Subject: Heavy handling robot for 2,700 mm reach

We build industrial robots and sell them through system integrators to car body shops, foundries and palletising lines. They ask for a six-axis robot arm on its own floor plate that carries 210 kg. We expect to sell 1,000 a year, and the arm with its plate should cost us no more than €25,000 to make.

Reach is 2,700 mm from the base axis to the wrist centre. The load's centre may lie 200 mm in front of the tool flange and 200 mm off its axis. The arm must serve every direction round its foot with no dead sector, and also work over its own back. We need at least 75°/s in the three main joints and 90°/s in the wrist, and repeatability within 0.2 mm.

Installed motor power is limited to 23 kW. The robot should weigh less than 1,500 kg, or 2,000 kg with its plate, and the plate may take up 1.8 by 1.6 m. It is stored and moved folded on the plate, by forklift.

Tools mount on ISO 9409-1-160-6-M10. Our cabinet has six servo drives on 400 V three-phase, brake outputs and a 24 V supply. It connects through size 16 B heavy-duty connectors, 42-pin for the motors and 6-pin for data, and expects joint positions over RS-422. Grippers need compressed air that the controller can switch.

The halls are dusty, with splashes, and reach 50 °C. The robots run three shifts. The arm must hold its load when power fails, have hard stops on the main joints and meet ISO 10218-1.

We have machining, sheet metal, welding, painting and assembly in house. Regular suppliers cover iron and light-metal foundries, forging, gear cutting, heat treatment, plastics and rubber moulding, hydraulics, drives, cable making and electronics.

# The design

**Ten kilonewton-metres at the shoulder**

I start with the arm stretched out level. I place the shoulder 350 mm in front of the base axis and 750 mm up, make the link arm 1,250 mm long and set the wrist centre 1,100 mm along the forearm, 55 mm off the elbow. That reaches 350 + 1,250 + √(1,100² + 55²) = 2,701 mm.

The flange is 230 mm beyond the wrist centre, so the load's centre lies up to √(430² + 200²) = 474 mm from it. At the shoulder (A2) the payload asks 210 × 9.81 × 2.83 m = 5.8 kNm. I estimate the moving arm at 490 kg with its centre a metre out, which adds 4.8. A2 must hold about 10.6 kNm.

For 75°/s from a 3,000 rpm motor the ratio may be at most 240. A two-stage cycloidal reducer of 52 × 87/21 = 215.4 gives 84°/s. With a motor of 27 Nm at standstill and 85% efficiency it holds 4.9 kNm, which is also the reducer's rating. A drive that held 10.6 alone would need 2.2 times the motor, and the six motors would then total about 29 kW. The limit is 23, so A2 gets a counterbalance.

A coil spring is the simple choice. I want 27 kN with the link arm upright and 36 kN with it level, over a stroke of 228 mm. That is 40 N/mm, so the spring would be deflected 900 mm at full load. A hydraulic cylinder with two one-litre gas accumulators fits under a cover 584 mm long. Its bore is 60 and its rod 36, so 200 bar on the annulus gives 36 kN. With the link arm level the lever is 186 mm, which makes 6.7 kNm. Drive and cylinder together hold 11.6.

I estimate 285 bar when the cylinder is hot and moved quickly. The accumulators and the bursting disc are for 330. At the seal ramps, where the tube is thinnest, the hoop stress at 285 bar is 144 MPa, in S355.

**One link arm, on one side**

A parallelogram would keep the elbow drive on the column and save about 87 kg × 9.81 × 1.25 m = 1.1 kNm at A2. Its rod can't pass its dead points, though, so the elbow would swing less than 180°. Working over the back needs more. I build a plain serial arm whose elbow swings 274° and whose link arm leans 56° back past upright.

A forked link arm would support both sides. With a single one, 480 kg of forearm, wrist and load hang about 180 mm beside the reducer. With the wrist turned so that the load's centre lies 474 mm further to that side, this tilts A2's reducer by about 1.8 kNm. The counterbalance pulls 135 mm to the other side of it and adds up to 52 kN × 0.135 m = 7.0 at 285 bar. The reducer's taper roller bearings take 16, so one side is enough, and the other stays free for motors.

The same reducer and motor serve A1, A2 and A3, which the cost aim favours: one item bought 3,000 times a year. At A3 the load and wrist ask about 4.1 kNm against 4.9. A1 carries no weight in its direction of turning, but the stretched arm tilts it by about 13 kNm, still under 16, so it needs no slewing ring. Its 11.9 kNm peak brings the stretched arm to 84°/s in about half a second.

**Three drives through the wrist**

Each wrist motor weighs 13 kg. At the wrist, three of them would sit 1.4 m further out than behind the elbow. That adds 0.54 kNm at A2, more than half its reserve, and takes their cables across A4. I stack them behind the elbow, 150 mm apart, and lead three bought cardan shafts forward. A4 and A6 pass through 20:36 spur pairs. Nested tubes and mitre gears carry A5 and A6 through the wrist.

| Axis | Total ratio | Speed | Needed | Held at standstill |
|---|---|---|---|---|
| A4 | 180 | 100°/s | about 1.0 kNm | 1.58 kNm |
| A5 | 165 | 109°/s | about 1.0 kNm | 1.45 kNm |
| A6 | 99 | 182°/s | 0.41 kNm | 0.87 kNm |

The last reducers sit at the joints, so play in the gears before them is divided. A tenth of a millimetre at a mitre gear's 35 mm pitch radius becomes 0.01 mm at 200 mm from the A6 axis. I therefore mill the mitre teeth and leave all gear flanks unground after hardening. Shims set each mitre pair's contact. Turning A4 drags A5 and A6 along, and A5 drags A6; the controller has to correct for that.

**A full circle with a hard stop**

A fixed stop has width, so it always leaves a dead sector. On A1 a lug under the column tips a loose lever 26.5° to either side, against a buffer on the base. This allows ±185°. A2 and A3 have buffers beside their reducers. Each buffer crushes 40 mm at 110 kN, takes 4.4 kJ and is then replaced. On a lug with a root 65 mm long and 53 mm high, that force would bend and twist the column's iron to about 290 MPa, and it yields at about 250. A2's lugs therefore have roots 112 mm long. There I estimate 65 MPa from bending and pull and 75 from twist and shear, together √(65² + 3 × 75²) = 145 MPa.

**Castings, plate and covers**

At 1,000 a year, sand castings with machined seats suit the large pieces; welding them up would cost far more hours. Base, column and link arm are ductile iron. In aluminium the link arm's 12 mm ribs would have to be about 28 mm for the same stiffness, which saves only a tenth of the mass. Its pockets are open and drafted 1.5°, so they need no cores, and both reducer seats are bored in one set-up to keep A2 and A3 parallel.

The forearm is a closed tube 244 mm across, stiff by its shape. I cast it in A356 with 13 mm walls round one long core; iron at that wall would weigh 2.6 times as much. The A3 screws go 34 mm into it, over two diameters. Wrist body and swing housing are A356 too, and hold their own oil.

Four 30 mm pads are welded to the 19 mm floor plate, then faced and drilled as one, since welding pulls the plate out of flat. Eight M24 bolts hold the base. Shrouds and lids are laser-cut sheet. The counterbalance cover is moulded as a closed HDPE drum, which suits rotational moulding and its cheap tool; its openings are routed afterwards.

**Cables, assembly and service**

Twelve motor and resolver cables, a valve lead and an air hose enter at the rear of the base. A loop 1,820 mm long rolls in a trough round A1; further loops cross A2 and A3. No motor cable crosses the wrist. A board in one junction box reads the six resolvers and reports over RS-422. A solenoid valve on the forearm switches the gripper air.

The A1 reducer is bolted under the column and the base to the reducer, and both go onto the plate. Link arm, forearm and wrist follow. Each wrist motor goes in with its shaft, which is led onto its spline through an 88 mm hand hole. Counterbalance, harness and covers come last. The A1 oil drain lies behind a shroud half, which comes off sideways, and each axis has a gauge cartridge for zeroing.

**Against the brief**

- Payload and load centre: not shown. A2 holds 11.6 kNm at standstill against about 10.6, a margin under a tenth that rests on the arm's estimated centre of mass. That estimate looks low: forearm and wrist alone take 270 × 9.81 × 1.25 m = 3.3 kNm at the elbow and 4.1 − 3.2 = 0.9 beyond it, which leaves 0.6 of the arm's 4.8 for the link arm. The moment must be added up piece by piece before release, the counterbalance made stronger if it falls short, and the result confirmed by a load test. At full speed the motor's lasting torque falls to 17 Nm, or 3.1 kNm at the joint, so long fast moves at full stretch must be limited.
- Reach: met, 2,701 mm against 2,700.
- No dead sector, and work over the back: met, with ±185° and 56° past upright. With the elbow folded, the flange can hit the floor plate in about the last 21° of A2; the controller must keep it out.
- Speeds: met, 84°/s against 75 in the main joints and at least 100°/s against 90 in the wrist.
- Repeatability: to be tested. The main motors' seats must be measured and finished to H7, because their spigots have only 0.04 mm of play.
- Power: met, 3 × 5.3 + 3 × 2.3 = 22.8 kW of the 23 allowed.
- Mass: met, about 1,260 kg of 1,500, and 1,690 kg of 2,000 with plate and timbers.
- Plate: met, 1,560 × 1,424 mm within 1,800 × 1,600.
- Forklift: to be tested. A single fork pocket on the column couldn't lift the robot alone, so there is none that anybody could lift by. Timbers leave 100 mm under the plate. The forks go in there from either long side, 690 mm apart between centres, and run under all four pads. By estimate the folded robot's parts pull 55 kg·m to the rear of A1 and 65 kg·m to the link arm's side; over 1,690 kg that puts the centre of mass 33 mm and 38 mm off the axis. Forks 1,200 mm long end 1,200 − 712 = 488 mm past the axis, well beyond that point. The truck must carry 1.7 t at 712 + 38 = 750 mm from the forks' heels. The forks' places must still be marked on the plate's edges; the model has no marks yet.
- Tool flange and cabinet connectors: met, with six M10 on a 160 mm circle round a 100 mm pilot, and two 16 B sockets of 42 and 6 pins.
- RS-422: to be tested; the board's link is wired to the 6-pin socket.
- Switched gripper air: missed at the hoses. The switching is met, but only with an extra lead, since the valve has its own M12 socket at the base and needs a 24 V output from the cabinet. The two gripper hoses hang loose round the wrist. A snagged one can tear off and let the gripper drop its part, so they need a sprung guide, whose length and place have to be worked out and which may narrow the turn of A4 and A6, and only grippers that hold their part without air may be fitted.
- Dust and splashes: to be tested. Joints have lip seals, boxes have gaskets.
- 50 °C: the counterbalance stays below its 330 bar limit by estimate; to be tested. The motors' lasting torque in that heat isn't shown; their maker must state it, and A2 and A3 be recalculated with it.
- Three shifts: missed at the harness by estimate; the reducers' and bearings' life must be calculated from the load cycle, and the rest is to be tested. The harness loops bend tighter at the ends of travel than I would like, down to an estimated 59 mm radius at A1. Constant bending usually asks 7.5 × 12.5 = 94 mm for the motor cables, so the loops need more room, which may raise the column.
- Holding on power failure, and ISO 10218-1: to be tested. Every motor has a spring-applied brake, but its torque isn't specified yet; A3's needs at least 4,100 / 215.4 = 19 Nm.
- Hard stops on the main joints: fitted; missed at A3's stop lugs, the rest is to be tested, once the energy of the loaded, stretched arm at 84°/s has been compared with a buffer's 4.4 kJ. These lugs are of A356 and may yield slightly at their roots in a crash, so they are inspected when a buffer is changed. Their roots must be thickened until they take a buffer's 110 kN without yielding, which adds a little weight. A3's zeroing gauge stands among them, in the one sector that the link arm's striker never sweeps, so its place has to be worked out together with theirs.
- Cost: not costed, so the €25,000 stays open until the parts list and the hours are priced. The shared reducers and motors, the coreless link arm, the unground gear flanks and the moulded cover serve it.

**A3's stop lugs, hoses and cable loops**

The model below doesn't have these three changes yet. Lugs and hoses can hurt someone, and every robot is to run three shifts on its cable loops, so none is released before all three are changed.

design.py (build123d, millimetres) builds the pieces and their assembly, and ends with product, the parts list, where each made piece names the folder of its shop programs. Its other words: bodies: what moves as one, the first standing still; joins: how the copies of a body hold; joints: a tree, each at 0 in the pose drawn; loops: pins that close a linkage; couples: gears, screws, belts and cables; followers: pushed along until they touch; order: each copy with the way it comes from, and how far; show: about six seconds of the product at work; stands: false if it is held, hung or bolted down; mounted: what a wall, door or bench holds; yearly: how many are made in a year; spec: the ratings, loads, sizes and flows of such a product; drives: what moves each axis; tools: tool points with their payload; harnesses: wires and cables with their ends, holds and runs, cut to length; tolerances: datums, sizes and fits that matter, by piece. Part 1 of 5:

FILE: design.py
"""Six-axis industrial robot, 210 kg payload and 2700 mm reach, on its floor plate."""

import math
from collections import defaultdict, namedtuple
from contextlib import contextmanager
from functools import cache

from build123d import *


# ---------------------------------------------------------------- axes and pose
SHOULDER_X, SHOULDER_Z = -350, 750  # A2 from A1 and from the mounting face
LINK_L, FOREARM_L, ELBOW_OFFSET, FLANGE_L = 1250, 1100, 55, 230
POSE = {"A1": 0, "A2": -140.5, "A3": 144, "A4": 0, "A5": -25, "A6": 0}
RANGE = {"A1": (-185, 185), "A2": (-146, 0), "A3": (-119, 155), "A4": (-350, 350), "A5": (-125, 125), "A6": (-350, 350)}
FIT, WIDE_FIT = 0.02, 0.08  # a side, off every shaft and spigot that slides in; off those of the main reducers
TIGHT, SNUG = 0.006, 0.002  # interference a side, for a bearing's ring that turns and for one that stands
LEAD_IN = 0.5

X, Y, Z = Vector(1, 0, 0), Vector(0, 1, 0), Vector(0, 0, 1)
HOME = Location()
CUT, KEEP, TOOL = Mode.SUBTRACT, Mode.INTERSECT, Mode.PRIVATE
PITCH = {3: 0.5, 4: 0.7, 5: 0.8, 6: 1, 8: 1.25, 10: 1.5, 12: 1.75, 16: 2, 20: 2.5, 24: 3}

# A pattern of holes that enter the plane z = 0 of "at" downward. kind: drill, tap, ream or spot (flat bottom).
Holes = namedtuple("Holes", "at points d depth kind through pitch", defaults=("drill", False, None))
# A parallel key to DIN 6885: width, height, length, depth in the shaft.
Key = namedtuple("Key", "w h length depth")
MIDDLE = [(0, 0)]


# ---------------------------------------------------------------- features
def frame(origin, z=Z, x=None):
    z = Vector(z).normalized()
    return Plane(origin, x_dir=x or (Y if abs(z.X) > 0.9 else X - z * z.X), z_dir=z).location


def up(z, spin=0):
    return Location((0, 0, z), (0, 0, spin))


def down(z):
    return Location((0, 0, z), (180, 0, 0))


def polar(r, angle, centre=(0, 0)):
    return centre[0] + r * math.cos(math.radians(angle)), centre[1] + r * math.sin(math.radians(angle))


def circle_of(r, count, first=0):
    return [polar(r, first + 360 * k / count) for k in range(count)]


def corners(x, y):
    return [(x, y), (-x, y), (-x, -y), (x, -y)]


def ring(inner, outer, z0, z1):
    return [(inner, z0), (outer, z0), (outer, z1), (inner, z1)]


def broken(profile, size=LEAD_IN):
    """An anticlockwise (r, z) profile with a chamfer on each square outside corner."""
    result = []
    for before, here, after in zip(profile[-1:] + profile[:-1], profile, profile[1:] + profile[:1]):
        a, b = Vector(here) - Vector(before), Vector(after) - Vector(here)
        if here[0] > 0 and a.normalized().cross(b.normalized()).Z > 0.99 and min(a.length, b.length) > 2 * size:
            result += [tuple(Vector(here) + way.normalized() * size)[:2] for way in (-a, b)]
        else:
            result.append(here)
    return result


def outline(points):
    """A sketch through corners (x, y) or (x, y, radius)."""
    with BuildSketch() as flat:
        Polygon(*[p[:2] for p in points], align=None)
        for p in points:
            if len(p) == 3:
                fillet(flat.vertices().sort_by_distance((*p[:2], 0))[0], p[2])
    return flat.sketch


def belt(wheels):
    """A sketch of arcs and their tangents, anticlockwise round (x, y, radius); a negative radius is hollow."""
    spans = []
    for (x0, y0, r0), (x1, y1, r1) in zip(wheels, wheels[1:] + wheels[:1]):
        normal = math.degrees(math.atan2(y1 - y0, x1 - x0) - math.acos((r0 - r1) / math.hypot(x1 - x0, y1 - y0)))
        spans.append((Vector(polar(r0, normal, (x0, y0))), Vector(polar(r1, normal, (x1, y1)))))
    with BuildSketch() as flat:
        with BuildLine():
            for (a, b), (c, _) in zip(spans, spans[1:] + spans[:1]):
                Line(a, b)
                if (c - b).length > 1e-6:
                    TangentArc(b, c, tangent=b - a)
        make_face()
    return flat.sketch


def rounded(width, height, radius, centre=(0, 0)):
    with BuildSketch() as flat:
        with Locations(centre):
            RectangleRounded(width, height, radius) if radius else Rectangle(width, height)
    return flat.sketch


SIDE = Plane.XZ.location  # sketches in x and z; its own z is -y
GATHERED = []


def apply(solids, mode):
    if GATHERED and mode == GATHERED[-1][0]:
        GATHERED[-1][1].extend(solids)
    elif mode != TOOL:
        add(solids, mode=mode)
    return solids[0]


def cut(*solids):
    apply(list(solids), CUT)


@contextmanager
def together(mode):
    """Applies the features of that mode in one operation, as a feature group."""
    GATHERED.append((mode, []))
    yield
    add(GATHERED.pop()[1], mode=mode)


def turned(profile, at=HOME, mode=Mode.ADD):
    """Revolves an (r, z) profile about the z of "at"."""
    return apply([revolve(at * SIDE * outline(profile), Axis.Z.located(at), mode=TOOL)], mode)


def prism(sketch, z0, z1, at=HOME, mode=Mode.ADD, taper=0):
    apply([extrude(at * up(z0) * sketch, z1 - z0, dir=Plane(at).z_dir, taper=taper, mode=TOOL)], mode)


def disc(r, z0, z1, at=HOME, mode=Mode.ADD, points=MIDDLE):
    apply([at * Pos(x, y, (z0 + z1) / 2) * Cylinder(r, abs(z1 - z0), mode=TOOL) for x, y in points], mode)


def block(x0, x1, y0, y1, z0, z1, at=HOME, mode=Mode.ADD):
    apply([at * Pos(x0, y0, z0) * Box(x1 - x0, y1 - y0, z1 - z0, align=Align.MIN, mode=TOOL)], mode)


def hexagon(flats, z0, z1, mode=Mode.ADD):
    prism(outline(circle_of(flats / math.sqrt(3), 6)), z0, z1, mode=mode)


def slab(sketch, y0, y1, near=0, far=0):
    """A side outline from y0 to y1, with its near and far edges rounded."""
    with BuildPart() as plate:
        prism(sketch, -y1, -y0, SIDE)
        for end, radius in ((0, near), (-1, far)):
            if radius:
                fillet(plate.faces().sort_by(Axis.Y)[end].edges(), radius)
    return plate.part


def lofted(rows, wall=0, mode=Mode.ADD):
    """A smooth body along x through rows (x, y0, y1, z0, z1, corner radius), or the room inside its wall."""
    loft([Plane.YZ.offset(x).location * rounded(y1 - y0 - 2 * wall, z1 - z0 - 2 * wall, max(r - wall, 6), ((y0 + y1) / 2, (z0 + z1) / 2))
          for x, y0, y1, z0, z1, r in rows], mode=mode)


def boss(at, r, height):
    """A cast pad whose face is the plane z = 0 of "at"."""
    turned([(0, -height), (r + height / 12, -height), (r, 0, 2), (0, 0)], at)


def tap_drill(holes):
    """Diameter and depth of the hole that is drilled for a tap."""
    pitch = holes.pitch or PITCH[holes.d]
    return round(holes.d - pitch + 0.01, 1), holes.depth + 3 * pitch


def drill(*patterns):
    tools = []
    for holes in patterns:
        profile = ring(0, holes.d / 2, -holes.depth, 1)
        if holes.kind == "tap" and not holes.through:
            core, depth = tap_drill(holes)
            profile[:1] = [(0, -depth), (core / 2, -depth), (core / 2, -holes.depth)]
        tool = turned(profile, mode=TOOL)
        tools += [holes.at * Pos(x, y, 0) * tool for x, y in holes.points]
    cut(*tools)


def key_seat(key, r, z):
    """The milled seat of a key on the +x side of a shaft, its middle at z."""
    reach = (key.length - key.w) / 2
    prism(belt([(-reach, 0, key.w / 2), (reach, 0, key.w / 2)]), r - key.depth, r + 1, frame((0, 0, z), X, Z), CUT)


def keyway_top(key, r):
    return r - key.depth + key.h + 0.3


def keyway(key, r, z0, z1):
    block(0, keyway_top(key, r), -key.w / 2, key.w / 2, z0, z1, mode=CUT)


BACKLASH, PRESSURE_ANGLE = 0.06, math.radians(20)


def half_tooth(module, count, r):
    """Half the angle that an involute tooth takes up at radius r, in degrees."""
    base = module * count / 2 * math.cos(PRESSURE_ANGLE)
    angle = math.acos(min(base / r, 1))
    return math.degrees((math.pi / 2 - BACKLASH / module) / count + math.tan(PRESSURE_ANGLE) - PRESSURE_ANGLE - math.tan(angle) + angle)


def tip_radius(module, count):
    return module * (count / 2 + 1)


def cut_teeth(module, count, z0, z1):
    """Cuts the gaps of a spur gear that has a tooth on +x."""
    root, tip = module * (count / 2 - 1.25), tip_radius(module, count) + 0.2
    start = max(root + 0.2 * module, module * count / 2 * math.cos(PRESSURE_ANGLE))
    flank = [polar(r, 180 / count - half_tooth(module, count, r)) for r in (root, start, (start + tip) / 2, tip)]
    with BuildSketch() as gap:
        with BuildLine():
            Polyline((root, 0), *flank[:2])
            ThreePointArc(*flank[1:])
            Line(flank[3], (tip + module, 0))
            mirror(about=Plane.XZ)
        make_face()
    cutter = extrude(gap.face(), z1 - z0, dir=Z, mode=TOOL)
    cut(*[up(z0, (k + 0.5) * 360 / count) * cutter for k in range(count)])


# ---------------------------------------------------------------- standard parts
CAP_HEAD = {3: (5.5, 2.5), 4: (7, 3), 5: (8.5, 4), 6: (10, 5), 8: (13, 6), 10: (16, 8), 12: (18, 10), 16: (24, 14), 20: (30, 17)}  # head, key
HEX_HEAD = {8: (13, 5.3), 16: (24, 10), 24: (36, 15)}  # across flats, height
BEARINGS = {"6005": (25, 47, 12), "6008": (40, 68, 15), "6203": (17, 40, 12), "6808": (40, 52, 7),
            "6903": (17, 30, 7), "6916": (80, 110, 16), "BS2-2208": (40, 80, 28)}
C3_BEARINGS = ("6203", "6903")  # both of their rings are tight, so they have the larger clearance
BORE_CIRCLIPS = {40: (42.5, 1.75, 1.85), 80: (83.5, 2.5, 2.65), 110: (113.5, 2.5, 2.65)}  # groove, ring, groove's width
CIRCLIPS = {17: (16.2, 1, 1.1), 25: (23.9, 1.2, 1.3), 30: (28.6, 1.5, 1.6), 40: (37.5, 1.75, 2), 50: (47, 2, 2.15)}  # groove, ring, groove's width
SEAT_17, SEAT_25, SEAT_40 = [d / 2 + TIGHT for d in (17, 25, 40)]  # radii
BORE_30, BORE_40, BORE_80 = [d / 2 - TIGHT for d in (30, 40, 80)]  # radii
BORE_47, BORE_52, BORE_68 = [d / 2 - SNUG for d in (47, 52, 68)]  # radii
BORE_110 = 55 - 0.025  # in aluminium, and still tight at 60 C
KEY_5, KEY_6, KEY_8 = Key(5, 5, 25, 3), Key(6, 6, 14, 3.5), Key(8, 7, 28, 4)


def clip_groove(d, z, way=1, over=TIGHT):
    """The corners of a DIN 471 groove whose loaded flank is at z, for a profile that rises in z."""
    z0, z1 = sorted((z, z + way * CIRCLIPS[d][2]))
    return [(d / 2 + over, z0), (CIRCLIPS[d][0] / 2, z0), (CIRCLIPS[d][0] / 2, z1), (d / 2 + over, z1)]


def make_screw(d, length):
    head, key = CAP_HEAD[d]
    with BuildPart() as screw:
        turned([(0, -length), (d / 2, -length), (d / 2, 0), (head / 2, 0), (head / 2, 0.9 * d), (head / 2 - 0.1 * d, d), (0, d)])
        hexagon(key, 0.45 * d, d, CUT)
    return screw.part


def make_bolt(d, length):
    with BuildPart() as bolt:
        disc(d / 2, -length, 0)
        hexagon(HEX_HEAD[d][0], 0, HEX_HEAD[d][1])
    return bolt.part


def make_set_screw(d, length):
    with BuildPart() as screw:
        turned([(0, -length), (d / 3, -length), (d / 2, 1 - length), (d / 2, 0), (0, 0)])
        hexagon(d / 2, -d / 2, 0, CUT)
    return screw.part


def make_nut(d, flats, height):
    with BuildPart() as nut:
        hexagon(flats, 0, height)
        disc(d / 2, 0, height, mode=CUT)
    return nut.part


def make_lock_nut():
    with BuildPart() as nut:
        add(make_nut(4, 7, 3.2))
        turned([(2, 3.2), (3.3, 3.2), (3.3, 5, 0.5), (2, 5)])
    return nut.part


def make_washer(bore, outside, thickness):
    with BuildPart() as washer:
        turned(ring(bore / 2, outside / 2, 0, thickness))
    return washer.part


def make_pin(d, z0, z1):
    with BuildPart() as pin:
        turned(broken(ring(0, d / 2, z0, z1)))
    return pin.part


def make_spring_pin(d, wall, length):  # as fitted; it gives where the holes of its two pieces are a little out of line
    with BuildPart() as pin:
        turned(broken(ring(d / 2 - wall, d / 2, 0, length)))
        block(0, d, -1, 1, 0, length, mode=CUT)
    return pin.part


def make_key(key):
    reach = (key.length - key.w) / 2
    with BuildPart() as bar:
        prism(belt([(-reach, 0, key.w / 2), (reach, 0, key.w / 2)]), 0, key.h)
    return bar.part


def make_circlip(d):
    groove, thickness, _ = CIRCLIPS[d]
    width = 1.2 + d / 13
    with BuildPart() as clip:
        disc(groove / 2 + width, 0, thickness)
        disc(2.2, 0, thickness, points=[(-groove / 2 - width + 0.8, y) for y in (-3.4, 3.4)])
        disc(0.9, 0, thickness, mode=CUT, points=[(-groove / 2 - width + 0.6, y) for y in (-3.6, 3.6)])
        disc(groove / 2, 0, thickness, mode=CUT)
        block(-d, 0, -1.6, 1.6, 0, thickness, mode=CUT)
    return clip.part


def make_bore_circlip(d):
    groove, thickness, _ = BORE_CIRCLIPS[d]
    inside, ear = groove / 2 - d / 12, min(d / 20, 4)
    ears = [(-inside - ear / 4, way * 2.75 * ear) for way in (-1, 1)]
    with BuildPart() as clip:
        turned(ring(inside, groove / 2, 0, thickness))
        disc(ear, 0, thickness, points=ears)
        disc(min(ear / 2, 1.5), 0, thickness, mode=CUT, points=ears)
        block(-d, 0, -2 * ear, 2 * ear, 0, thickness, mode=CUT)
    return clip.part


def bore_groove(d, at):
    """A circlip's groove that rises from the plane z = 0 of "at"."""
    disc(BORE_CIRCLIPS[d][0] / 2, 0, BORE_CIRCLIPS[d][2], at, CUT)


def make_bearing_ring(size, outer, corner=0):
    bore, outside, width = BEARINGS[size]
    split = bore / 2 + 0.16 * (outside - bore)
    track = [(split - sunk * (outside - bore), share * width) for sunk, share in ((0, 0.3), (0.06, 0.4), (0.06, 0.6), (0, 0.7))]
    with BuildPart() as race:
        if outer:  # with its balls and seals, which stand back from the faces
            land = outside / 2 - 0.14 * (outside - bore)
            turned([(split + 0.04, 0.5), (land, 0.5), (land, 0), (outside / 2, 0), (outside / 2, width), (land, width), (land, width - 0.5), (split + 0.04, width - 0.5),
                    *[(r + 0.04, z) for r, z in track[::-1]]])
        else:
            profile = [(bore / 2, 0), (split, 0), *track, (split, width), (bore / 2, width)]
            turned(broken(profile, corner) if corner else profile)
    return race.part


def make_unit_bearing(bore, outside, width):  # a bearing inside a bought unit: two rings and the rolling elements between them
    r0, r1, land = bore / 2, outside / 2, (outside - bore) / 7
    with BuildPart() as rings:
        turned(ring(r0, r1, 0, width))
        for z in (0, width - 1.5):
            turned(ring(r0 + land, r1 - land, z, z + 1.5), mode=CUT)
    return rings.part


def make_lip_seal(bore, outside, width):  # free: its lip and its rim stand into the shaft and the bore
    r0, r1 = bore / 2 - 0.35, outside / 2 + 0.15
    with BuildPart() as seal:
        turned([(r0 + 1, 0), (r1, 0), (r1, width), (r1 - 1.2, width), (r1 - 1.2, 2), (r0 + 2.2, 2), (r0 + 2, width - 0.5), (r0 + 1, width - 0.5), (r0, 0.7 * width)])
    return seal.part


def make_o_ring(bore, cord):
    with BuildPart() as seal:
        Torus((bore + cord) / 2, cord / 2)
    return seal.part


O_GROOVE_W, O_GROOVE_DEPTH, O_REBATE = 4, 2.4, 1.6  # for cords of 3 and of 2, which they squeeze by 20%


def plug_taps(at, points, depth, through=True):
    return Holes(at, points, 10, depth, "tap", through, 1)


def make_oil_plug():  # seals by its taper, which is drawn straight
    with BuildPart() as plug:
        disc(5, -8, 0)
        hexagon(5, -4, 0, CUT)
    return plug.part


def oil_ports(places, wall):
    """Ways drilled through a thick wall, each with a plug's thread in its mouth."""
    return [holes for at in places for holes in (Holes(at, MIDDLE, 9, wall, "drill", True), plug_taps(at, MIDDLE, 12, False))]


def make_oil_pipe():  # with its screw cap
    with BuildPart() as pipe:
        turned([(0, -10), (5, -10), (5, 0), (6, 0), (6, 96), (8, 96), (8, 135, 1.5), (0, 135)])
        for flats, z0, z1 in ((14, 0, 8), (17, 90, 98), (19, 114, 130)):
            hexagon(flats, z0, z1)
        disc(3, -10, 126, mode=CUT)
    return pipe.part


def make_screw_plug():
    with BuildPart() as plug:
        turned([(0, -14), (10, -14), (10, 0), (12.5, 0), (12.5, 4), (0, 4)])
        hexagon(10, -3.5, 4, CUT)
    return plug.part


def make_bursting_disc():
    with BuildPart() as plug:
        turned([(0, -12), (6, -12), (6, 0), (8.5, 0), (8.5, 3), (0, 3)])
        hexagon(6, -4, 3, CUT)
    return plug.part


def make_charging_coupling():
    with BuildPart() as coupling:
        turned([(0, -12), (6, -12), (6, 12), (9, 12), (9, 34, 2), (0, 34)])
        hexagon(17, 0, 8)
    return coupling.part


BUFFER_R, BUFFER_L = 20, 60  # it crushes by 40 at 110 kN, which takes 4.4 kJ, and is then changed


def make_buffer():
    with BuildPart() as buffer:
        turned([(0, -12), (4, -12), (4, 0), (BUFFER_R, 0), (BUFFER_R, 4), (BUFFER_R - 1, 5), (BUFFER_R - 1, BUFFER_L - 8), (BUFFER_R, BUFFER_L - 7), (BUFFER_R, BUFFER_L, 2), (0, BUFFER_L)])
    return buffer.part


def make_flat_buffer():
    with BuildPart() as buffer:
        turned([(0, -7), (3, -7), (3, 0), (10, 0), (10, 6, 2), (0, 6)])
    return buffer.part


# Zeroing: a gauge on the cartridge presses its sprung pin on the next link, where it drops into a notch in this pose.
ZERO_POSE = {"A1": 0, "A2": -90, "A3": 90, "A4": 0, "A5": 0, "A6": 0}
GAUGE_REACH = 33  # from the cartridge's seat to the notched face


def make_gauge_cartridge():
    with BuildPart() as cartridge:
        turned([(0, 1 - GAUGE_REACH), (2, 4 - GAUGE_REACH), (2, 7 - GAUGE_REACH), (4, 7 - GAUGE_REACH), (4, -10), (5, -10), (5, 0), (8, 0), (8, 14, 2), (0, 14)])
        hexagon(17, 0, 5)
    return cartridge.part


def gauge_holes(*places):
    return [holes for at in places for holes in (Holes(at, MIDDLE, 8.5, GAUGE_REACH + 2, "drill", True), Holes(at, MIDDLE, 10, 12, "tap"))]


def zero_notch(at):
    return Holes(at, MIDDLE, 3, 4)


TWIN_CLAMPS = (6, 18)


def clamp_heights(d):
    return [d / 2 + 10 + k * (d + 5) for k in range(2 if d in TWIN_CLAMPS else 1)]


def clamp_screw(d):
    return [(0, d / 2 + 13)]


def make_conduit_clamp(d):
    eyes = [(0, z) for z in clamp_heights(d)]
    with BuildPart() as clamp:
        disc(d / 2 + 4, -10, 10, Plane.YZ.location, points=eyes)
        block(-10, 10, -d / 4, d / 2 + 21, 0, 8)
        disc(d / 2, -10, 10, Plane.YZ.location, CUT, eyes)
        disc(3.3, 0, 8, mode=CUT, points=clamp_screw(d))
    return clamp.part


def clamp_taps(clamps):
    return [Holes(at, clamp_screw(d), 6, 10, "tap") for at, d in clamps.values()]


def clamp_pads(clamps, height):
    for at, d in clamps:
        prism(rounded(26, 0.75 * d + 28, 6, (0, d / 8 + 11)), -height, 0, at)


# ---------------------------------------------------------------- servo motors (bought); the flange's face is z = 0, the shaft points to -z
Motor = namedtuple("Motor", "name flange corner body cap body_l length spigot bolt_r bolt foot shaft stator rotor sockets")
MAIN_MOTOR = Motor("Main motor", 190, 120, 172, 150, 178, 230, 180, 107.5, 12, 16, 25, 76, 44, ((130, 20), (192, -14)))
WRIST_MOTOR = Motor("Wrist motor", 144, 95, 138, 130, 158, 200, 130, 82.5, 10, 12, 24, 58, 33, ((106, 20), (144, -16)))
SHAFT_SHOULDER, SHAFT_END, SHAFT_KEY_Z = -14, -50, -32
SOCKET_RISE, SOCKET_REACH = 26, 22
SOCKET_TURNS = {"A1": (25, -35), "A2": (-90, -90), "A3": (-90, -90), "A4": (22, 14), "A5": (6, 6), "A6": (-12, -8)}  # from the shaft's way
PLUGS = {"Power": (13, 62), "Signal": (10.5, 50)}  # radius, length


def motor_bolts(m):
    return circle_of(m.bolt_r, 4, 45)


def make_motor_housing(m):
    with BuildPart() as housing:
        prism(rounded(m.body, m.body, 8), m.foot, m.body_l)
        flute = m.bolt_r / math.sqrt(2) - 1.5 * m.bolt
        for turn in range(0, 360, 90):
            prism(rounded(60, 60, 14, (flute + 30, flute + 30)), m.foot, m.body_l, up(0, turn), CUT)
            for seam in (m.foot + 18, m.body_l - 86):
                block(m.body / 2 - 1, m.body, -m.body, m.body, seam, seam + 1.5, up(0, turn), CUT)
        prism(rounded(m.flange, m.flange, 0), 0, m.foot)
        disc(m.corner, 0, m.length, mode=KEEP)
        turned(broken(ring(0, m.spigot / 2 - FIT, -4, 1)))
        disc(m.bolt / 2 + 0.75, 0, m.foot, mode=CUT, points=motor_bolts(m))
        wall = m.body_l - 46  # the rear shield, between the winding and the brake
        turned([(0, -4), (16, -4), (16, 4), (31, 4), (31, 20), (m.stator, 20), (m.stator, wall - 16), (31, wall - 16), (31, wall), (20, wall),
                (20, wall + 4), (m.stator - 4, wall + 4), (m.stator - 4, m.body_l - 4), (20, m.body_l - 4), (20, m.body_l), (0, m.body_l)], mode=CUT)
    return housing.part


def make_motor_cap(m):
    with BuildPart() as cap:
        prism(outline([(*p, 8) for p in circle_of(m.cap / 2 / math.cos(math.pi / 8), 8, 22.5)]), m.body_l, m.length)
        chamfer(cap.faces().sort_by(Axis.Z)[-1].edges(), 4)
        z, y = m.sockets[1]
        if z > m.body_l:
            block(m.cap / 2 - 2, m.body / 2, y - 15, y + 15, m.body_l, z + 15)
        disc(18, m.length, m.length + 3)
        hexagon(10, m.length - 1, m.length + 3, CUT)
        disc(m.cap / 2 - 5, m.body_l, m.length - 5, mode=CUT)
    return cap.part


def make_motor_stator(m):  # lamination stack and end windings
    end = m.body_l - 64
    with BuildPart() as stator:
        turned(ring(m.rotor + 1, m.stator, 34, end - 12))
        turned([(*p, 5) for p in ring(m.rotor + 4, m.stator - 5, 22, end)])
    return stator.part


def make_motor_rotor(m):  # shaft, magnets, brake disc and resolver rotor
    with BuildPart() as rotor:
        turned(broken([(0, SHAFT_END), (m.shaft / 2, SHAFT_END), (m.shaft / 2, SHAFT_SHOULDER), (15 - FIT, SHAFT_SHOULDER), (15 - FIT, 20.05), (19, 20.05),
                       (19, m.body_l - 62.05), (15 - FIT, m.body_l - 62.05), (15 - FIT, m.body_l), (8, m.body_l), (8, m.body_l + 26), (0, m.body_l + 26)]))
        disc(m.rotor, 34, m.body_l - 76)
        disc(m.stator - 16, m.body_l - 37, m.body_l - 31)
        disc(16, m.body_l + 4, m.body_l + 22)
        key_seat(KEY_8, m.shaft / 2, SHAFT_KEY_Z)
        disc(4, SHAFT_END, SHAFT_END + 20, mode=CUT)
    return rotor.part


def make_motor_brake(m):  # friction plate, armature, springs and coil
    with BuildPart() as brake:
        turned(ring(22, m.stator - 6, m.body_l - 42, m.body_l - 6))
        disc(m.stator - 14, m.body_l - 37.3, m.body_l - 30.7, mode=CUT)
    return brake.part


def make_motor_resolver(m):
    with BuildPart() as resolver:
        turned([(21, m.body_l), (32, m.body_l), (32, m.body_l + 4), (26, m.body_l + 4), (26, m.body_l + 24), (16.5, m.body_l + 24), (16.5, m.body_l + 3), (21, m.body_l + 3)])
    return resolver.part


def make_motor_socket():  # an angled socket on z = 0, its mouth toward +x
    with BuildPart() as socket:
        disc(14, 0, 3)
        turned([(0, 3), (13.5, 3), (13.5, SOCKET_RISE + 14, 7), (0, SOCKET_RISE + 14)])
        disc(9, 0, SOCKET_REACH + 8, frame((0, 0, SOCKET_RISE), X))
    return socket.part


def make_round_plug(kind):
    r, length = PLUGS[kind]
    with BuildPart() as plug:
        turned([(0, 8), (9, 8), (9, 0), (r, 0), (r, 16), (r - 1, 17), (r - 1, 20), (r, 21), (r, length - 12), (r - 2, length - 10), (r - 2, length), (0, length)])
        hexagon(2 * r - 3, length - 9, length - 2)
    return plug.part


# ---------------------------------------------------------------- main reducers (bought); the carrier's face is z = 0, the motor lies toward -z
RV_PINS, RV_PIN_CIRCLE, RV_PIN_R, RV_THROW = 52, 140, 5, 1.8
RV_MODULE, RV_PINION, RV_WHEEL = 1.5, 21, 87
RV_CRANKS = circle_of(RV_MODULE * (RV_PINION + RV_WHEEL) / 2, 3)
RV_CARRIER_R, RV_BODY_R, RV_PILOT_R, RV_FLANGE_R = 130, 153, 160, 186
RV_SEAT, RV_LENGTH, RV_GEAR_END = 36, 106, 122  # the case's flange, the carrier's far face, the gears' far face
RV_DISCS = ((34, 56), (58, 80))
RV_POST = [(108, 49), (108, 71), (82, 60)]  # radius and angle of the three screws in each post
RV_CARRIER_BOLTS = [polar(r, angle + turn) for turn in (0, 120, 240) for r, angle in RV_POST]
RV_CASE_BOLTS = circle_of(173, 16)
RV_RECESS = 3  # pilot for the carrier
CASE_SEAL_Z, CARRIER_SEALS = 44, (60, 242)  # O-rings: on the case's pilot; in the carrier's face, within and round its screws
CUP_PILOT, CUP_DEPTH, CUP_HEIGHT = 20, 96, 120  # the oil-tight cup in the casting that takes the case
CASE_GRIP = 106
PINION_END, PINION_KEY_Z, PINION_BEARINGS = -127, -106, (10, RV_LENGTH - 12)
RV_BEARING, RV_BEARINGS_Z = (244, 292, 18), (14, 82)  # taper rollers, back to back
RV_DOWELS, RV_OIL_WAY = circle_of(112, 3, 30), (0, 112)  # in the carrier's face
RV_NOTCH, RV_NOTCH_R = 191.25, 180  # the zeroing notch runs over the case's rim and face, between two screws
CASE_TURN = {"A1": 90, "A2": 0, "A3": 90}  # brings the notch under its gauge
STOP_R, STOP_GAP = 222, BUFFER_L + 3  # buffers from the axis; a buffer's foot from the striker at the end of the range
STRIKER_R, STRIKER_HALF = (200, 248), 7  # the last in degrees


def make_main_reducer_case():
    with BuildPart() as case:
        turned(broken([(146, 6), (RV_FLANGE_R, 6), (RV_FLANGE_R, RV_SEAT), (RV_PILOT_R - WIDE_FIT, RV_SEAT), (RV_PILOT_R - WIDE_FIT, 52), (RV_BODY_R, 52), (RV_BODY_R, 104),
                       (146, 104), (146, 82), (RV_PIN_CIRCLE, 82), (RV_PIN_CIRCLE, 32), (146, 32)], 1))
        turned(ring(RV_PILOT_R - O_GROOVE_DEPTH, RV_PILOT_R, CASE_SEAL_Z - O_GROOVE_W / 2, CASE_SEAL_Z + O_GROOVE_W / 2), mode=CUT)
        disc(RV_PIN_R, 33, 81, points=circle_of(RV_PIN_CIRCLE, RV_PINS))
        disc(6, 6, RV_SEAT, mode=CUT, points=RV_CASE_BOLTS)
        for at, length in ((Pos(RV_FLANGE_R, 0, 6), RV_SEAT), (frame((RV_NOTCH_R - 6, 0, 6), X), 14)):
            prism(outline(circle_of(2, 4)), 0, length, up(0, RV_NOTCH) * at, CUT)
    return case.part


def carrier_posts(r, z0, z1, mode):
    for turn in (0, 120, 240):
        prism(belt([(*polar(radius, angle + turn), r) for radius, angle in RV_POST]), z0, z1, mode=mode)


def make_main_reducer_carrier():
    with BuildPart() as carrier:
        turned(broken([(BORE_47, 0), (RV_CARRIER_R - WIDE_FIT, 0), (RV_CARRIER_R - WIDE_FIT, 13.95), (121.95, 13.95), (121.95, 33), (20.5, 33), (20.5, 22), (BORE_47, 22)]))
        for bore in CARRIER_SEALS:
            turned(ring(bore / 2, bore / 2 + O_GROOVE_W, 0, O_GROOVE_DEPTH), mode=CUT)
        turned(broken([(20.5, 81), (121.95, 81), (121.95, 100.05), (RV_CARRIER_R, 100.05), (RV_CARRIER_R, RV_LENGTH), (23.5, RV_LENGTH), (23.5, 94), (20.5, 94)]))
        carrier_posts(12, 33, 81, Mode.ADD)
        disc(20.05, 14, RV_LENGTH, mode=CUT, points=RV_CRANKS)
        disc(8.5, 0, RV_LENGTH, mode=CUT, points=RV_CARRIER_BOLTS)
        disc(6 + FIT, 0, 22, mode=CUT, points=RV_DOWELS)
        disc(4.5, 0, 33, mode=CUT, points=[RV_OIL_WAY])
        disc(1.5, 0, 20, frame((*RV_OIL_WAY, 14.5), Y), CUT)  # lets the air out from under the seal
    return carrier.part


def make_main_reducer_disc(way):
    """A disc of 51 lobes whose eccentric points along x, forward (1) or back (-1)."""
    def flank(t):
        centre = Vector(polar(RV_PIN_CIRCLE, t)) - Vector(polar(way * RV_THROW, RV_PINS * t))
        normal = Vector(polar(RV_PIN_CIRCLE, t)) - Vector(polar(way * RV_THROW * RV_PINS, RV_PINS * t))
        return centre - normal.normalized() * (RV_PIN_R + 0.15)

    z0, z1 = RV_DISCS[way < 0]
    with BuildPart() as wheel:
        with BuildSketch(Plane.XY.offset(z0)):
            with BuildLine():
                for lobe in range(RV_PINS - 1):
                    Spline(*[flank((lobe + k / 12) * 360 / (RV_PINS - 1)) for k in range(13)])
            make_face()
        extrude(amount=z1 - z0, dir=Z)
        disc(20, z0, z1, mode=CUT)
        disc(27.1, z0, z1, mode=CUT, points=RV_CRANKS)
        carrier_posts(14.5, z0, z1, CUT)
    return wheel.part


def make_main_reducer_crank():  # with its roller bearings and its spur gear
    with BuildPart() as crank:
        disc(20, 14.05, RV_LENGTH + 2)
        for way, (z0, z1) in zip((1, -1), RV_DISCS):
            disc(27, z0 - 0.9, z1 + 0.9, points=[(way * RV_THROW, 0)])
            for z in (z0 - 0.9, z1 + 0.1):
                disc(30, z, z + 0.8, points=[(way * RV_THROW, 0)])
        disc(tip_radius(RV_MODULE, RV_WHEEL), RV_LENGTH + 2, RV_GEAR_END)
        cut_teeth(RV_MODULE, RV_WHEEL, RV_LENGTH, RV_GEAR_END + 1)
    return crank.part


INPUT_PINION = [(0, PINION_END), (SEAT_25 - LEAD_IN, PINION_END), (SEAT_25, PINION_END + LEAD_IN), *clip_groove(25, PINION_BEARINGS[0], -1),
                (SEAT_25, RV_LENGTH), (tip_radius(RV_MODULE, RV_PINION), RV_LENGTH), (tip_radius(RV_MODULE, RV_PINION), RV_GEAR_END + 1), (0, RV_GEAR_END + 1)]
PINION_TAP = Holes(down(PINION_END), MIDDLE, 8, 18, "tap")


def make_input_pinion():
    with BuildPart() as pinion:
        turned(INPUT_PINION)
        cut_teeth(RV_MODULE, RV_PINION, RV_LENGTH, RV_GEAR_END + 1)
        key_seat(KEY_8, 12.5, PINION_KEY_Z)
        drill(PINION_TAP)
    return pinion.part


# The jaw coupling of A2 and A3 takes up the offset between the motor's pilot and the reducer's
JAW_R, JAW_HUB_L, JAW_GAP, JAW_SCREW_Z = 27.5, 30, 18, 12
COUPLING_L = 2 * JAW_HUB_L + JAW_GAP


def jaws(half, first, count, z0, z1, mode, root=16.5):
    for k in range(count):
        prism(outline([polar(r, way * half) for r, way in ((root, -1), (JAW_R + 5, -1), (JAW_R + 5, 1), (root, 1))]), z0, z1, up(0, first + 360 * k / count), mode)


def make_coupling_hub():
    with BuildPart() as hub:
        disc(JAW_R, 0, JAW_HUB_L)
        jaws(12, 22.5, 4, JAW_HUB_L, JAW_HUB_L + JAW_GAP - 2, Mode.ADD)
        turned(ring(12.5 + FIT, JAW_R, 0, COUPLING_L), mode=KEEP)
        keyway(KEY_8, 12.5, 0, JAW_HUB_L)
        disc(3, 0, JAW_R, frame((0, 0, JAW_SCREW_Z), -X), CUT)
    return hub.part


def make_coupling_spider():
    with BuildPart() as spider:
        turned(ring(13.5, JAW_R, JAW_HUB_L + 2, JAW_HUB_L + JAW_GAP - 2))
        jaws(11.8, 22.5, 8, JAW_HUB_L, COUPLING_L, CUT, 16)
    return spider.part


# Keyed spur wheels with a short hub on z = 0
Wheel = namedtuple("Wheel", "module teeth bore hub width key length fit")
OFFSET_GEAR = Wheel(2, 28, 25, 31, 36, KEY_8, 36, FIT)
A4_WHEEL, A6_WHEEL = Wheel(2, 36, 50, 60, 16, KEY_6, 16, FIT), Wheel(2, 36, 40, 48, 16, KEY_6, 16, FIT)
A5_WHEEL = Wheel(2, 36, 17, 24, 16, KEY_5, 27, -TIGHT)  # pressed on, over the whole of its key
HUB_L = 2


def wheel_profile(w):
    tip = tip_radius(w.module, w.teeth)
    long_hub = [(w.bore, w.width), (w.bore, w.length)] if w.length > w.width else []
    return broken([(w.bore / 2 + w.fit, 0), (w.hub / 2, 0), (w.hub / 2, HUB_L), (tip, HUB_L), (tip, w.width), *long_hub, (w.bore / 2 + w.fit, w.length)])


def make_wheel(w):
    with BuildPart() as wheel:
        turned(wheel_profile(w))
        cut_teeth(w.module, w.teeth, HUB_L, w.width)
        keyway(w.key, w.bore / 2, 0, w.length)
    return wheel.part


def case_cup(at, stock):
    """The pilot and the oil room for a main reducer's case, whose flange lies on the plane z = 0 of "at"."""
    turned([(0, -CUP_DEPTH), (RV_BODY_R + 1.5, -CUP_DEPTH, 5), (RV_BODY_R + 4.5, 5), (0, 5)], at, CUT)
    if not stock:
        seat(RV_PILOT_R, CUP_PILOT, at)


def seat(r, depth, at):
    """A machined bore with its lead-in."""
    turned([(0, -depth), (r, -depth), (r, -LEAD_IN), (r + LEAD_IN, 0), (0, 0)], at, CUT)


def buffer_seat(angle, way):
    """On a main joint: where the buffer stands that the link arm's striker nears at that angle."""
    return up(0, angle + way * STRIKER_HALF) * frame((STOP_R, way * STOP_GAP, 16), Y * -way)


def stop_lugs(joint, stops, root, end):
    """Blocks behind the buffers, which pass outside the reducer, reach in to the radius "root" under it and run on to the angle "end"."""
    for angle, way in stops:
        for inner, z0, z1 in ((root, -58, -4.5), (RV_FLANGE_R + 7, -4.5, RV_SEAT)):
            prism(outline([(inner, way * STOP_GAP), (STOP_R + 22, way * STOP_GAP, 2), (*polar(STOP_R + 28, way * end), 2), polar(inner, way * end)]),
                  z0, z1, joint * up(0, angle + way * STRIKER_HALF))


def rim_gauge(joint, axis, case_angle):
    """The seat of a cartridge that looks at the rim of a main reducer, whose link lies at that angle in the zeroing pose."""
    return joint * up(18, case_angle + CASE_TURN[axis] + RV_NOTCH) * frame((RV_FLANGE_R + GAUGE_REACH, 0, 0), X)


# ---------------------------------------------------------------- floor plate
TIMBER_W, TIMBER_H, TIMBER_L, TIMBER_X, TIMBER_Y = 90, 100, 760, 735, 100
PLATE_X, PLATE_Y, PLATE_CLIP, PLATE_T = 780, 712, 85, 19.05
PAD_SIZE, PAD_T, PAD_CENTRE, PAD_CORNER = 310, 30, 345, 5  # faced and drilled after welding
MOUNT_Z = TIMBER_H + PLATE_T + PAD_T
ANCHORS = corners(725, 465) + corners(520, 660) + [(725, 0), (-725, 0)]
BASE_BOLT_R, BASE_BOLT_SPREAD = 462, 8
BASE_BOLTS = [polar(BASE_BOLT_R, turn + way * BASE_BOLT_SPREAD) for turn in (45, 135, 225, 315) for way in (-1, 1)]
BASE_PINS = circle_of(BASE_BOLT_R, 4, 45)
PAD_FACE = Pos(-PAD_CENTRE, -PAD_CENTRE, PAD_T)
PAD_EDGES = [Holes(frame((*p, PAD_T / 2), way), MIDDLE, 8, 18, "tap") for p, way in (((PAD_SIZE / 2, -117), X), ((-117, PAD_SIZE / 2), Y))]  # their bolts hold the welding template
PAD_HOLES = [Holes(PAD_FACE, BASE_BOLTS[:2], 24, PAD_T, "tap", True), Holes(PAD_FACE, BASE_PINS[:1], 20, PAD_T, "ream", True)]


def make_timber_bearer():
    with BuildPart() as timber:
        prism(rounded(TIMBER_W, TIMBER_L, 0), 0, TIMBER_H)
    return timber.part


def make_floor_plate():
    with BuildPart() as plate:
        prism(rounded(2 * PLATE_X, 2 * PLATE_Y, 0), 0, PLATE_T)
        chamfer(plate.edges().filter_by(Axis.Z), PLATE_CLIP)
        disc(12, 0, PLATE_T, mode=CUT, points=ANCHORS)
    return plate.part


def make_flatted_pin():  # free along x, toward the round pin
    with BuildPart() as pin:
        add(make_pin(20 + 2 * TIGHT, 0, 60))
        for turn in (0, 180):
            block(6, 11, -10, 10, PAD_T, 60, up(0, turn), CUT)
    return pin.part


def make_foot_pad():
    with BuildPart() as pad:
        prism(rounded(PAD_SIZE, PAD_SIZE, PAD_CORNER), 0, PAD_T)
        drill(*PAD_HOLES, *PAD_EDGES)
    return pad.part


# ---------------------------------------------------------------- base; the mounting face is z = 0
A1_FACE = 320
JOINT_1 = down(A1_FACE)
BASE_R, BASE_FLAT, BASE_TOP, FOOT_H, LEDGE_Z, TROUGH_Z, BASE_CROWN = 495, 415, A1_FACE - RV_SEAT, 40, 90, 72, 112
SheetCone = namedtuple("SheetCone", "r foot top lean lip brim", defaults=(0, 0))  # inside sizes; r is at the foot; a lip turns in at the top, a brim out at the foot
SHROUD, SHROUD_T, SHROUD_SEAM = SheetCone(402, LEDGE_Z, 315, 6), 2.66, 1  # in two halves, which come off sideways from under the column


def cone_r(c, z):
    return c.r - (z - c.foot) * math.tan(math.radians(c.lean))


def on_shroud(angle, z):
    """A place on the shroud's inner face, looking outward."""
    return up(0, angle) * Location((cone_r(SHROUD, z), 0, z), (0, 90 - SHROUD.lean, 0))


BASE_SECTION = [(0, BASE_TOP - BASE_CROWN), (187, BASE_TOP - BASE_CROWN, 4), (198, TROUGH_Z - 16, 20), (378, TROUGH_Z - 16, 14), (384, 0), (BASE_R, 0), (BASE_R - 1.5, FOOT_H - 2, 8),
                (412, LEDGE_Z, 8), (cone_r(SHROUD, LEDGE_Z) - 1.5, LEDGE_Z), (cone_r(SHROUD, 114) - 1.5, 114, 3), (380, 114, 4), (377, TROUGH_Z, 26), (216, TROUGH_Z, 14),
                (205, BASE_TOP - 100, 40), (190, BASE_TOP), (0, BASE_TOP)]
FOOT_POCKET = [(418, -118, 22), (520, -150), (520, 150), (418, 118, 22)]
SHROUD_SCREW_ANGLES, SHROUD_SCREW_Z = (44, 102, 158), 102
SHROUD_SCREWS = {way: [on_shroud(way * angle, SHROUD_SCREW_Z) for angle in SHROUD_SCREW_ANGLES] for way in (1, -1)}
TUB_SCREWS = Holes(frame((BASE_FLAT, 0, 48), X), [(-80, 0), (80, 0)], 10, 18, "tap")
BASE_CLAMPS = {"base": (up(TROUGH_Z + 10, -48) * frame((335, 0, 0), Z, Y), 38)}
BASE_FOOT_HOLES = [Holes(up(FOOT_H), BASE_BOLTS, 25, FOOT_H, "drill", True), Holes(up(FOOT_H), BASE_PINS, 20.1, FOOT_H, "ream", True),
                   Holes(up(FOOT_H), circle_of(462, 4, 31.5), 12, 20, "tap")]
CASE_SCREW_HOLES = Holes(HOME, RV_CASE_BOLTS, 13.5, CUP_HEIGHT, "drill", True)
BASE_SPOTS = Holes(down(BASE_TOP - BASE_CROWN), RV_CASE_BOLTS, 20, BASE_CROWN - CASE_GRIP, "spot")
BASE_DRAIN = up(194, 146.25) * frame((203.5, 0, 0), X)  # between two screws; A1's oil is pumped in here until it runs from the port in the motor's tower
# The trailing stop: a lug under the column tips a lever against a buffer, so that A1 can pass 180 degrees each way.
# The lug reaches out past the leaning lever's head, which still stands 20 above the lug's end with the buffer fully crushed
LEVER_ANGLE, LEVER_R, LEVER_Z, LEVER_L, LEVER_HALF, LEVER_T, LEVER_SWING = 56.25, 214, 120, 170, 28, 15.88, 26.5
LUG_ANGLE, LUG_Z, LUG_R, LUG_HALF = LEVER_ANGLE + 180, 250, (199, 256), (11, 40)  # the last at its end and at its root
LEVER_SEAT = up(0, LEVER_ANGLE) * frame((LEVER_R, 0, LEVER_Z), X)
LEVER_BORE, LEVER_FLOAT, SLEEVE_COLLAR, SLEEVE_SPIGOT = 37, 2, 3, 12
SLEEVE_TOP = round(SLEEVE_COLLAR + LEVER_T + LEVER_FLOAT)
BUFFER_FOOT = polar(LEVER_HALF + BUFFER_L + 0.1, -LEVER_SWING, polar(130, 90 - LEVER_SWING))
LEVER_BUFFERS = [LEVER_SEAT * frame((way * BUFFER_FOOT[0], BUFFER_FOOT[1], (SLEEVE_COLLAR + SLEEVE_TOP) / 2), polar(1, 90 + way * (90 - LEVER_SWING)), Z) for way in (1, -1)]
STOP_SLEEVE = broken([(8.5, 1 - SLEEVE_SPIGOT), (12.5 - FIT, 1 - SLEEVE_SPIGOT), (12.5 - FIT, 0), (24, 0), (24, SLEEVE_COLLAR), (18, SLEEVE_COLLAR), (18, SLEEVE_TOP), (8.5, SLEEVE_TOP)])
BASE_JIG_HOLES = [TUB_SCREWS, *clamp_taps(BASE_CLAMPS), *[Holes(at, MIDDLE, 6, 12, "tap") for at in SHROUD_SCREWS[1] + SHROUD_SCREWS[-1]], *oil_ports([BASE_DRAIN], 60),
                  Holes(LEVER_SEAT, MIDDLE, 16, 42, "tap", True), Holes(LEVER_SEAT, MIDDLE, 25, SLEEVE_SPIGOT, "ream"), *[Holes(at, MIDDLE, 8, 14, "tap") for at in LEVER_BUFFERS]]


def buffer_ribs():
    floor = TROUGH_Z - LEVER_Z - 6
    top, bottom = [polar(way * (BUFFER_R + 3), 90 - LEVER_SWING, BUFFER_FOOT) for way in (1, -1)]
    with BuildPart() as ribs:
        for way in (1, -1):
            prism(outline([(way * x, *rest) for x, *rest in [(bottom[0] - 3, floor), (bottom[0] + 50, floor), (bottom[0] + 46, top[1], 12), top, bottom]]), -120, 36, LEVER_SEAT)
        disc(198.5, 0, BASE_TOP, mode=CUT)
    return ribs.part


def base_casting(stock=0):
    with BuildPart() as base:
        turned(BASE_SECTION, up(0, 10))
        with together(CUT):
            for turn in range(0, 360, 90):
                foot, top = (0, -2) if turn else (2 * stock, stock)  # the rear flat is machined
                prism(outline([(BASE_FLAT + foot, -5), (BASE_R + 5, -5), (BASE_R + 5, LEDGE_Z + 5), (BASE_FLAT + top, LEDGE_Z + 5)]), -BASE_R, BASE_R, up(0, turn) * SIDE, CUT)
                prism(outline(FOOT_POCKET), FOOT_H, LEDGE_Z + 5, up(0, turn + 45), CUT, taper=-3)
        with together(Mode.ADD):
            for turn in range(0, 360, 45):  # ribs under the trough
                prism(outline([(-6, 14), (6, 14), (8, TROUGH_Z - 8), (-8, TROUGH_Z - 8)]), 204, 390, up(0, turn) * Plane.YZ.location)
            for at in SHROUD_SCREWS[1] + SHROUD_SCREWS[-1]:
                boss(at * up(-0.1), 9, 8)
            clamp_pads(BASE_CLAMPS.values(), 14)
            prism(outline([(-36, TROUGH_Z - LEVER_Z), (36, TROUGH_Z - LEVER_Z), (30, 30, 26), (-30, 30, 26)]), -14, 0, LEVER_SEAT)
            disc(20, -40, -10, LEVER_SEAT)
        add(buffer_ribs())
        if stock:
            disc(190, BASE_TOP, BASE_TOP + stock)
            extrude(base.faces().sort_by(Axis.Z)[0], stock)
        case_cup(up(BASE_TOP), stock)
    return base.part


def make_base():
    with BuildPart() as base:
        add(base_casting())
        drill(*BASE_FOOT_HOLES, CASE_SCREW_HOLES._replace(at=up(BASE_TOP)), BASE_SPOTS, *BASE_JIG_HOLES)
        turned([(0, -7.4), (12.25, 0), (0, 0)], LEVER_SEAT * up(-SLEEVE_SPIGOT), CUT)  # the drill's point
    return base.part

def make_stop_lever():
    with BuildPart() as lever:
        prism(belt([(0, 0, LEVER_HALF), (0, LEVER_L, LEVER_HALF)]), 0, LEVER_T)
        disc(LEVER_BORE / 2, 0, LEVER_T, mode=CUT)
    return lever.part


def make_stop_sleeve():
    with BuildPart() as sleeve:
        turned(STOP_SLEEVE)
    return sleeve.part


CABLE_Z = 150  # where the harness passes from the boxes to the trough
SHROUD_PORT_R, SHROUD_HOLE_R = 25, 3.75
SHROUD_STUDS, SHROUD_STUD_R = [(21, 203), (21, 223)], 2.25  # angle and height of two screws for a cable package's bracket


def make_grommet():
    r = SHROUD_PORT_R
    with BuildPart() as grommet:
        turned([(r - 4, -4, 1.5), (r + 4, -4, 1.5), (r + 4, -1.15), (r - 0.3, -1.15), (r - 0.3, SHROUD_T), (r + 4, SHROUD_T), (r + 4, 5.5, 1.5), (r - 4, 5.5, 1.5)])
    return grommet.part


def make_near_shroud():
    with BuildPart() as shroud:
        turned([polar(out, SHROUD.lean, (cone_r(SHROUD, z), z)) for out, z in ring(0, SHROUD_T, SHROUD.foot, SHROUD.top)], up(0, 90))
        disc(SHROUD_PORT_R, -3, 5, on_shroud(0, CABLE_Z), CUT)
        for at in SHROUD_SCREWS[-1]:
            disc(SHROUD_HOLE_R, -3, 5, at, CUT)
        for angle, z in SHROUD_STUDS:
            disc(SHROUD_STUD_R, -3, 5, on_shroud(-angle, z), CUT)
        split(bisect_by=Plane.XZ.offset(SHROUD_SEAM / 2))
    return shroud.part


def make_far_shroud():
    with BuildPart() as shroud:
        mirror(make_near_shroud(), about=Plane.XZ)
    return shroud.part


# ---------------------------------------------------------------- connector housing and junction boxes
TUB_REAR, TUB_HALF, TUB_SLANT, TUB_Z, TUB_WALL = 545, 150, 35, (20, 225), 10
TUB_WING = polar(130, 180 - TUB_SLANT, (TUB_REAR, TUB_HALF))
TUB_PLAN = [(BASE_FLAT, -TUB_WING[1]), (TUB_WING[0], -TUB_WING[1]), (TUB_REAR, -TUB_HALF), (TUB_REAR, TUB_HALF), TUB_WING, (BASE_FLAT, TUB_WING[1])]
BOX_W, BOX_H, BOX_D, BOX_WALL, LID_T, SEAL_T = 152, 160, 112, 7, 3.04, 1.5  # every lid and box lies on a rubber gasket
BOX_X, BOX_Y = polar(85, 180 - TUB_SLANT, (TUB_REAR, TUB_HALF))
TUB_WINGS = [frame((BOX_X, way * BOX_Y, CABLE_Z - 6), polar(1, way * (90 - TUB_SLANT)), Vector(polar(1, -way * TUB_SLANT))) for way in (-1, 1)]
BOX_SEATS = [at * up(SEAL_T) for at in TUB_WINGS]
TUB_PORT, TUB_PORT_R = frame((BASE_FLAT, 0, CABLE_Z), X), 33
BOX_FEET, BOX_LID_SCREWS, BOX_PORT_R = corners(20, 55), corners(66, 70), 24
BOX_SOCKET = frame((BOX_W / 2, 0, 72), X, Y)
BOX_SOCKET_SCREWS = corners(52, 16)
BOARD_W, BOARD_H, BOARD_T, BOARD_HOLES, STANDOFF_L = 110, 120, 1.6, corners(50, 55) + [(0, 55), (0, -55)], 8
TUB_CORNERS = [(TUB_REAR - 5, -135), (TUB_REAR - 5, 0), (TUB_REAR - 5, 135), (BASE_FLAT + 5, 200), (BASE_FLAT + 5, -200)]
TUB_LID_SCREWS = TUB_CORNERS + [(BASE_FLAT + 5, 70), (BASE_FLAT + 5, -70)]
DRIVER_PORTS = Holes(TUB_SCREWS.at * up(TUB_REAR - BASE_FLAT), TUB_SCREWS.points, 20, TUB_WALL, "tap", True, 1.5)
TUB_PANEL, UNION_L = frame((TUB_REAR, 0, CABLE_Z), X), 48
AIR_PORT, VALVE_PORT, EARTH_STUD, EARTH_BOND = (25, 20), (-25, 20), (110, -50), (70, -70)
TUB_HOLES = [Holes(up(TUB_Z[1]), TUB_LID_SCREWS, 5, 12, "tap"), *[Holes(at, BOX_FEET, 6, TUB_WALL, "tap", True) for at in TUB_WINGS],
             DRIVER_PORTS, Holes(TUB_SCREWS.at * up(TUB_WALL), TUB_SCREWS.points, 11, TUB_WALL, "drill", True),
             Holes(TUB_PANEL, [AIR_PORT, VALVE_PORT], 16, TUB_WALL, "tap", True, 1.5), Holes(TUB_PANEL, [EARTH_STUD, EARTH_BOND], 8, TUB_WALL, "tap", True)]
BOX_HOLES = [Holes(up(BOX_D), BOX_LID_SCREWS, 5, 12, "tap"), Holes(down(0), BOX_FEET, 6.6, BOX_WALL, "drill", True),
             Holes(BOX_SOCKET, BOX_SOCKET_SCREWS, 4, BOX_WALL, "tap", True)]


def tub_casting(stock=0):
    with BuildPart() as tub:
        prism(outline([(*p, 6) for p in TUB_PLAN]), TUB_Z[0], TUB_Z[1] + stock)
        with BuildSketch(Plane.XY.offset(TUB_Z[0] + TUB_WALL)) as room:
            add(outline(TUB_PLAN))
            offset(amount=-TUB_WALL, kind=Kind.INTERSECTION)
            fillet(room.vertices(), 5)
        extrude(amount=TUB_Z[1], mode=CUT)
        disc(TUB_PORT_R, -1, TUB_WALL + 1, TUB_PORT, CUT)
        for at in TUB_WINGS:
            disc(BOX_PORT_R, -TUB_WALL - 1, 1, at, CUT)
    return tub.part


def make_connector_housing():
    with BuildPart() as tub:
        add(tub_casting())
        drill(*TUB_HOLES)
    return tub.part


def make_housing_lid():
    with BuildPart() as lid:
        prism(outline([(*p, 6) for p in TUB_PLAN]), 0, LID_T)
        disc(2.75, 0, LID_T, mode=CUT, points=TUB_LID_SCREWS)
    return lid.part


def box_casting(stock=0):
    with BuildPart() as box:
        prism(rounded(BOX_W, BOX_H, 8), 0, BOX_D + stock)
        with BuildSketch(Plane.XY.offset(BOX_WALL)) as room:
            Rectangle(BOX_W - 2 * BOX_WALL, BOX_H - 2 * BOX_WALL)
            with Locations(*BOX_LID_SCREWS):
                Rectangle(14, 14, mode=CUT)
            fillet(room.vertices(), 4)
        extrude(amount=BOX_D, mode=CUT)
        disc(BOX_PORT_R, 0, BOX_WALL, mode=CUT)
        prism(rounded(86, 48, 6), -BOX_WALL, 0, BOX_SOCKET, CUT)
    return box.part


def make_junction_box():
    with BuildPart() as box:
        add(box_casting())
        drill(*BOX_HOLES)
    return box.part


def make_box_lid():
    with BuildPart() as lid:
        prism(rounded(BOX_W, BOX_H, 8), 0, LID_T)
        disc(2.75, 0, LID_T, mode=CUT, points=BOX_LID_SCREWS)
    return lid.part


# Die-cut gaskets: outline and window as corners (x, y, radius), and the screws' holes
Gasket = namedtuple("Gasket", "rim window points d")
TUB_WINDOW = [(BASE_FLAT + 14, -208), (TUB_WING[0] - 2, -208), (TUB_REAR - 14, 8 - TUB_HALF), (TUB_REAR - 14, TUB_HALF - 8), (TUB_WING[0] - 2, 208), (BASE_FLAT + 14, 208)]
HOUSING_GASKET = Gasket([(*p, 6) for p in TUB_PLAN], [(*p, 4) for p in TUB_WINDOW], TUB_LID_SCREWS, 5.5)
LID_GASKET = Gasket([(*p, 8) for p in corners(BOX_W / 2, BOX_H / 2)], [(*p, 20) for p in corners(BOX_W / 2 - 10, BOX_H / 2 - 10)], BOX_LID_SCREWS, 5.5)
SEAT_GASKET = Gasket([(*p, 8) for p in corners(38, 70)], [(*p, BOX_PORT_R) for p in corners(BOX_PORT_R + 2, BOX_PORT_R + 2)], BOX_FEET, 6.6)


def make_gasket(g):
    with BuildPart() as gasket:
        prism(outline(g.rim), 0, SEAL_T)
        prism(outline(g.window), 0, SEAL_T, mode=CUT)
        disc(g.d / 2, 0, SEAL_T, mode=CUT, points=g.points)
    return gasket.part


ENTRY_R = 21


def make_entry_seal():  # it has a slit hole for each cable, drawn as one
    with BuildPart() as seal:
        turned([(TUB_PORT_R - 2.5, 0), (TUB_PORT_R + 0.6, 0), (TUB_PORT_R + 0.6, TUB_WALL), (TUB_PORT_R + 4, TUB_WALL), (TUB_PORT_R + 4, TUB_WALL + 2), (ENTRY_R + 7, TUB_WALL + 2),
                (ENTRY_R, 4), (ENTRY_R, 2), (ENTRY_R + 2, 2), (TUB_PORT_R - 2.5, TUB_WALL)])
    return seal.part


def make_board_lid():
    with BuildPart() as lid:
        add(make_box_lid())
        disc(1.7, 0, LID_T, mode=CUT, points=BOARD_HOLES)
    return lid.part


def make_resolver_board():
    with BuildPart() as board:
        prism(rounded(BOARD_W, BOARD_H, 0), 0, BOARD_T)
        disc(1.6, 0, BOARD_T, mode=CUT, points=BOARD_HOLES)
    return board.part


def make_panel_socket():  # bulkhead housing of size 16 B, with its locking lever
    with BuildPart() as socket:
        prism(rounded(114, 56, 4), 0, 4)
        prism(rounded(94, 43, 5), 4, 28)
        prism(rounded(78, 34, 3), -BOX_WALL, 38)
        for way in (-1, 1):
            prism(belt([(-30, 18, 8), (62, 24, 4)]), way * 23 - 1.5, way * 23 + 1.5, SIDE)
        disc(3.5, -23, 23, SIDE, points=[(62, 24)])
        disc(2.25, 0, 4, mode=CUT, points=BOX_SOCKET_SCREWS)
    return socket.part


HOOD_ENTRY = Location((-36, 0, 80), (0, -55, 0))


def make_cabinet_plug():  # hood with a slanted side entry
    with BuildPart() as plug:
        add(slab(outline([(-47, 28), (47, 28), (47, 92, 10), (-47, 106, 10)]), -21, 21, 4, 4))
        turned([(0, 0), (17, 0), (17, 24), (19, 24), (19, 36), (15, 42), (0, 42)], HOOD_ENTRY)
        prism(rounded(78, 34, 3), 28, 38, mode=CUT)
    return plug.part


def make_air_union():  # with its pressure regulator and gauge
    with BuildPart() as union:
        add(make_bulkhead(UNION_L))
        turned([(0, -34), (9, -34, 2), (9, -18), (6, -18), (6, -12), (11, -12), (11, 12), (5, 12), (5, 20), (0, 20)], frame((0, 0, 24), Y))
        turned([(0, 12), (16, 12, 2), (16, 36, 2), (0, 36)], Pos(0, 33, 0))
        disc(3, 0, UNION_L, mode=CUT)
    return union.part
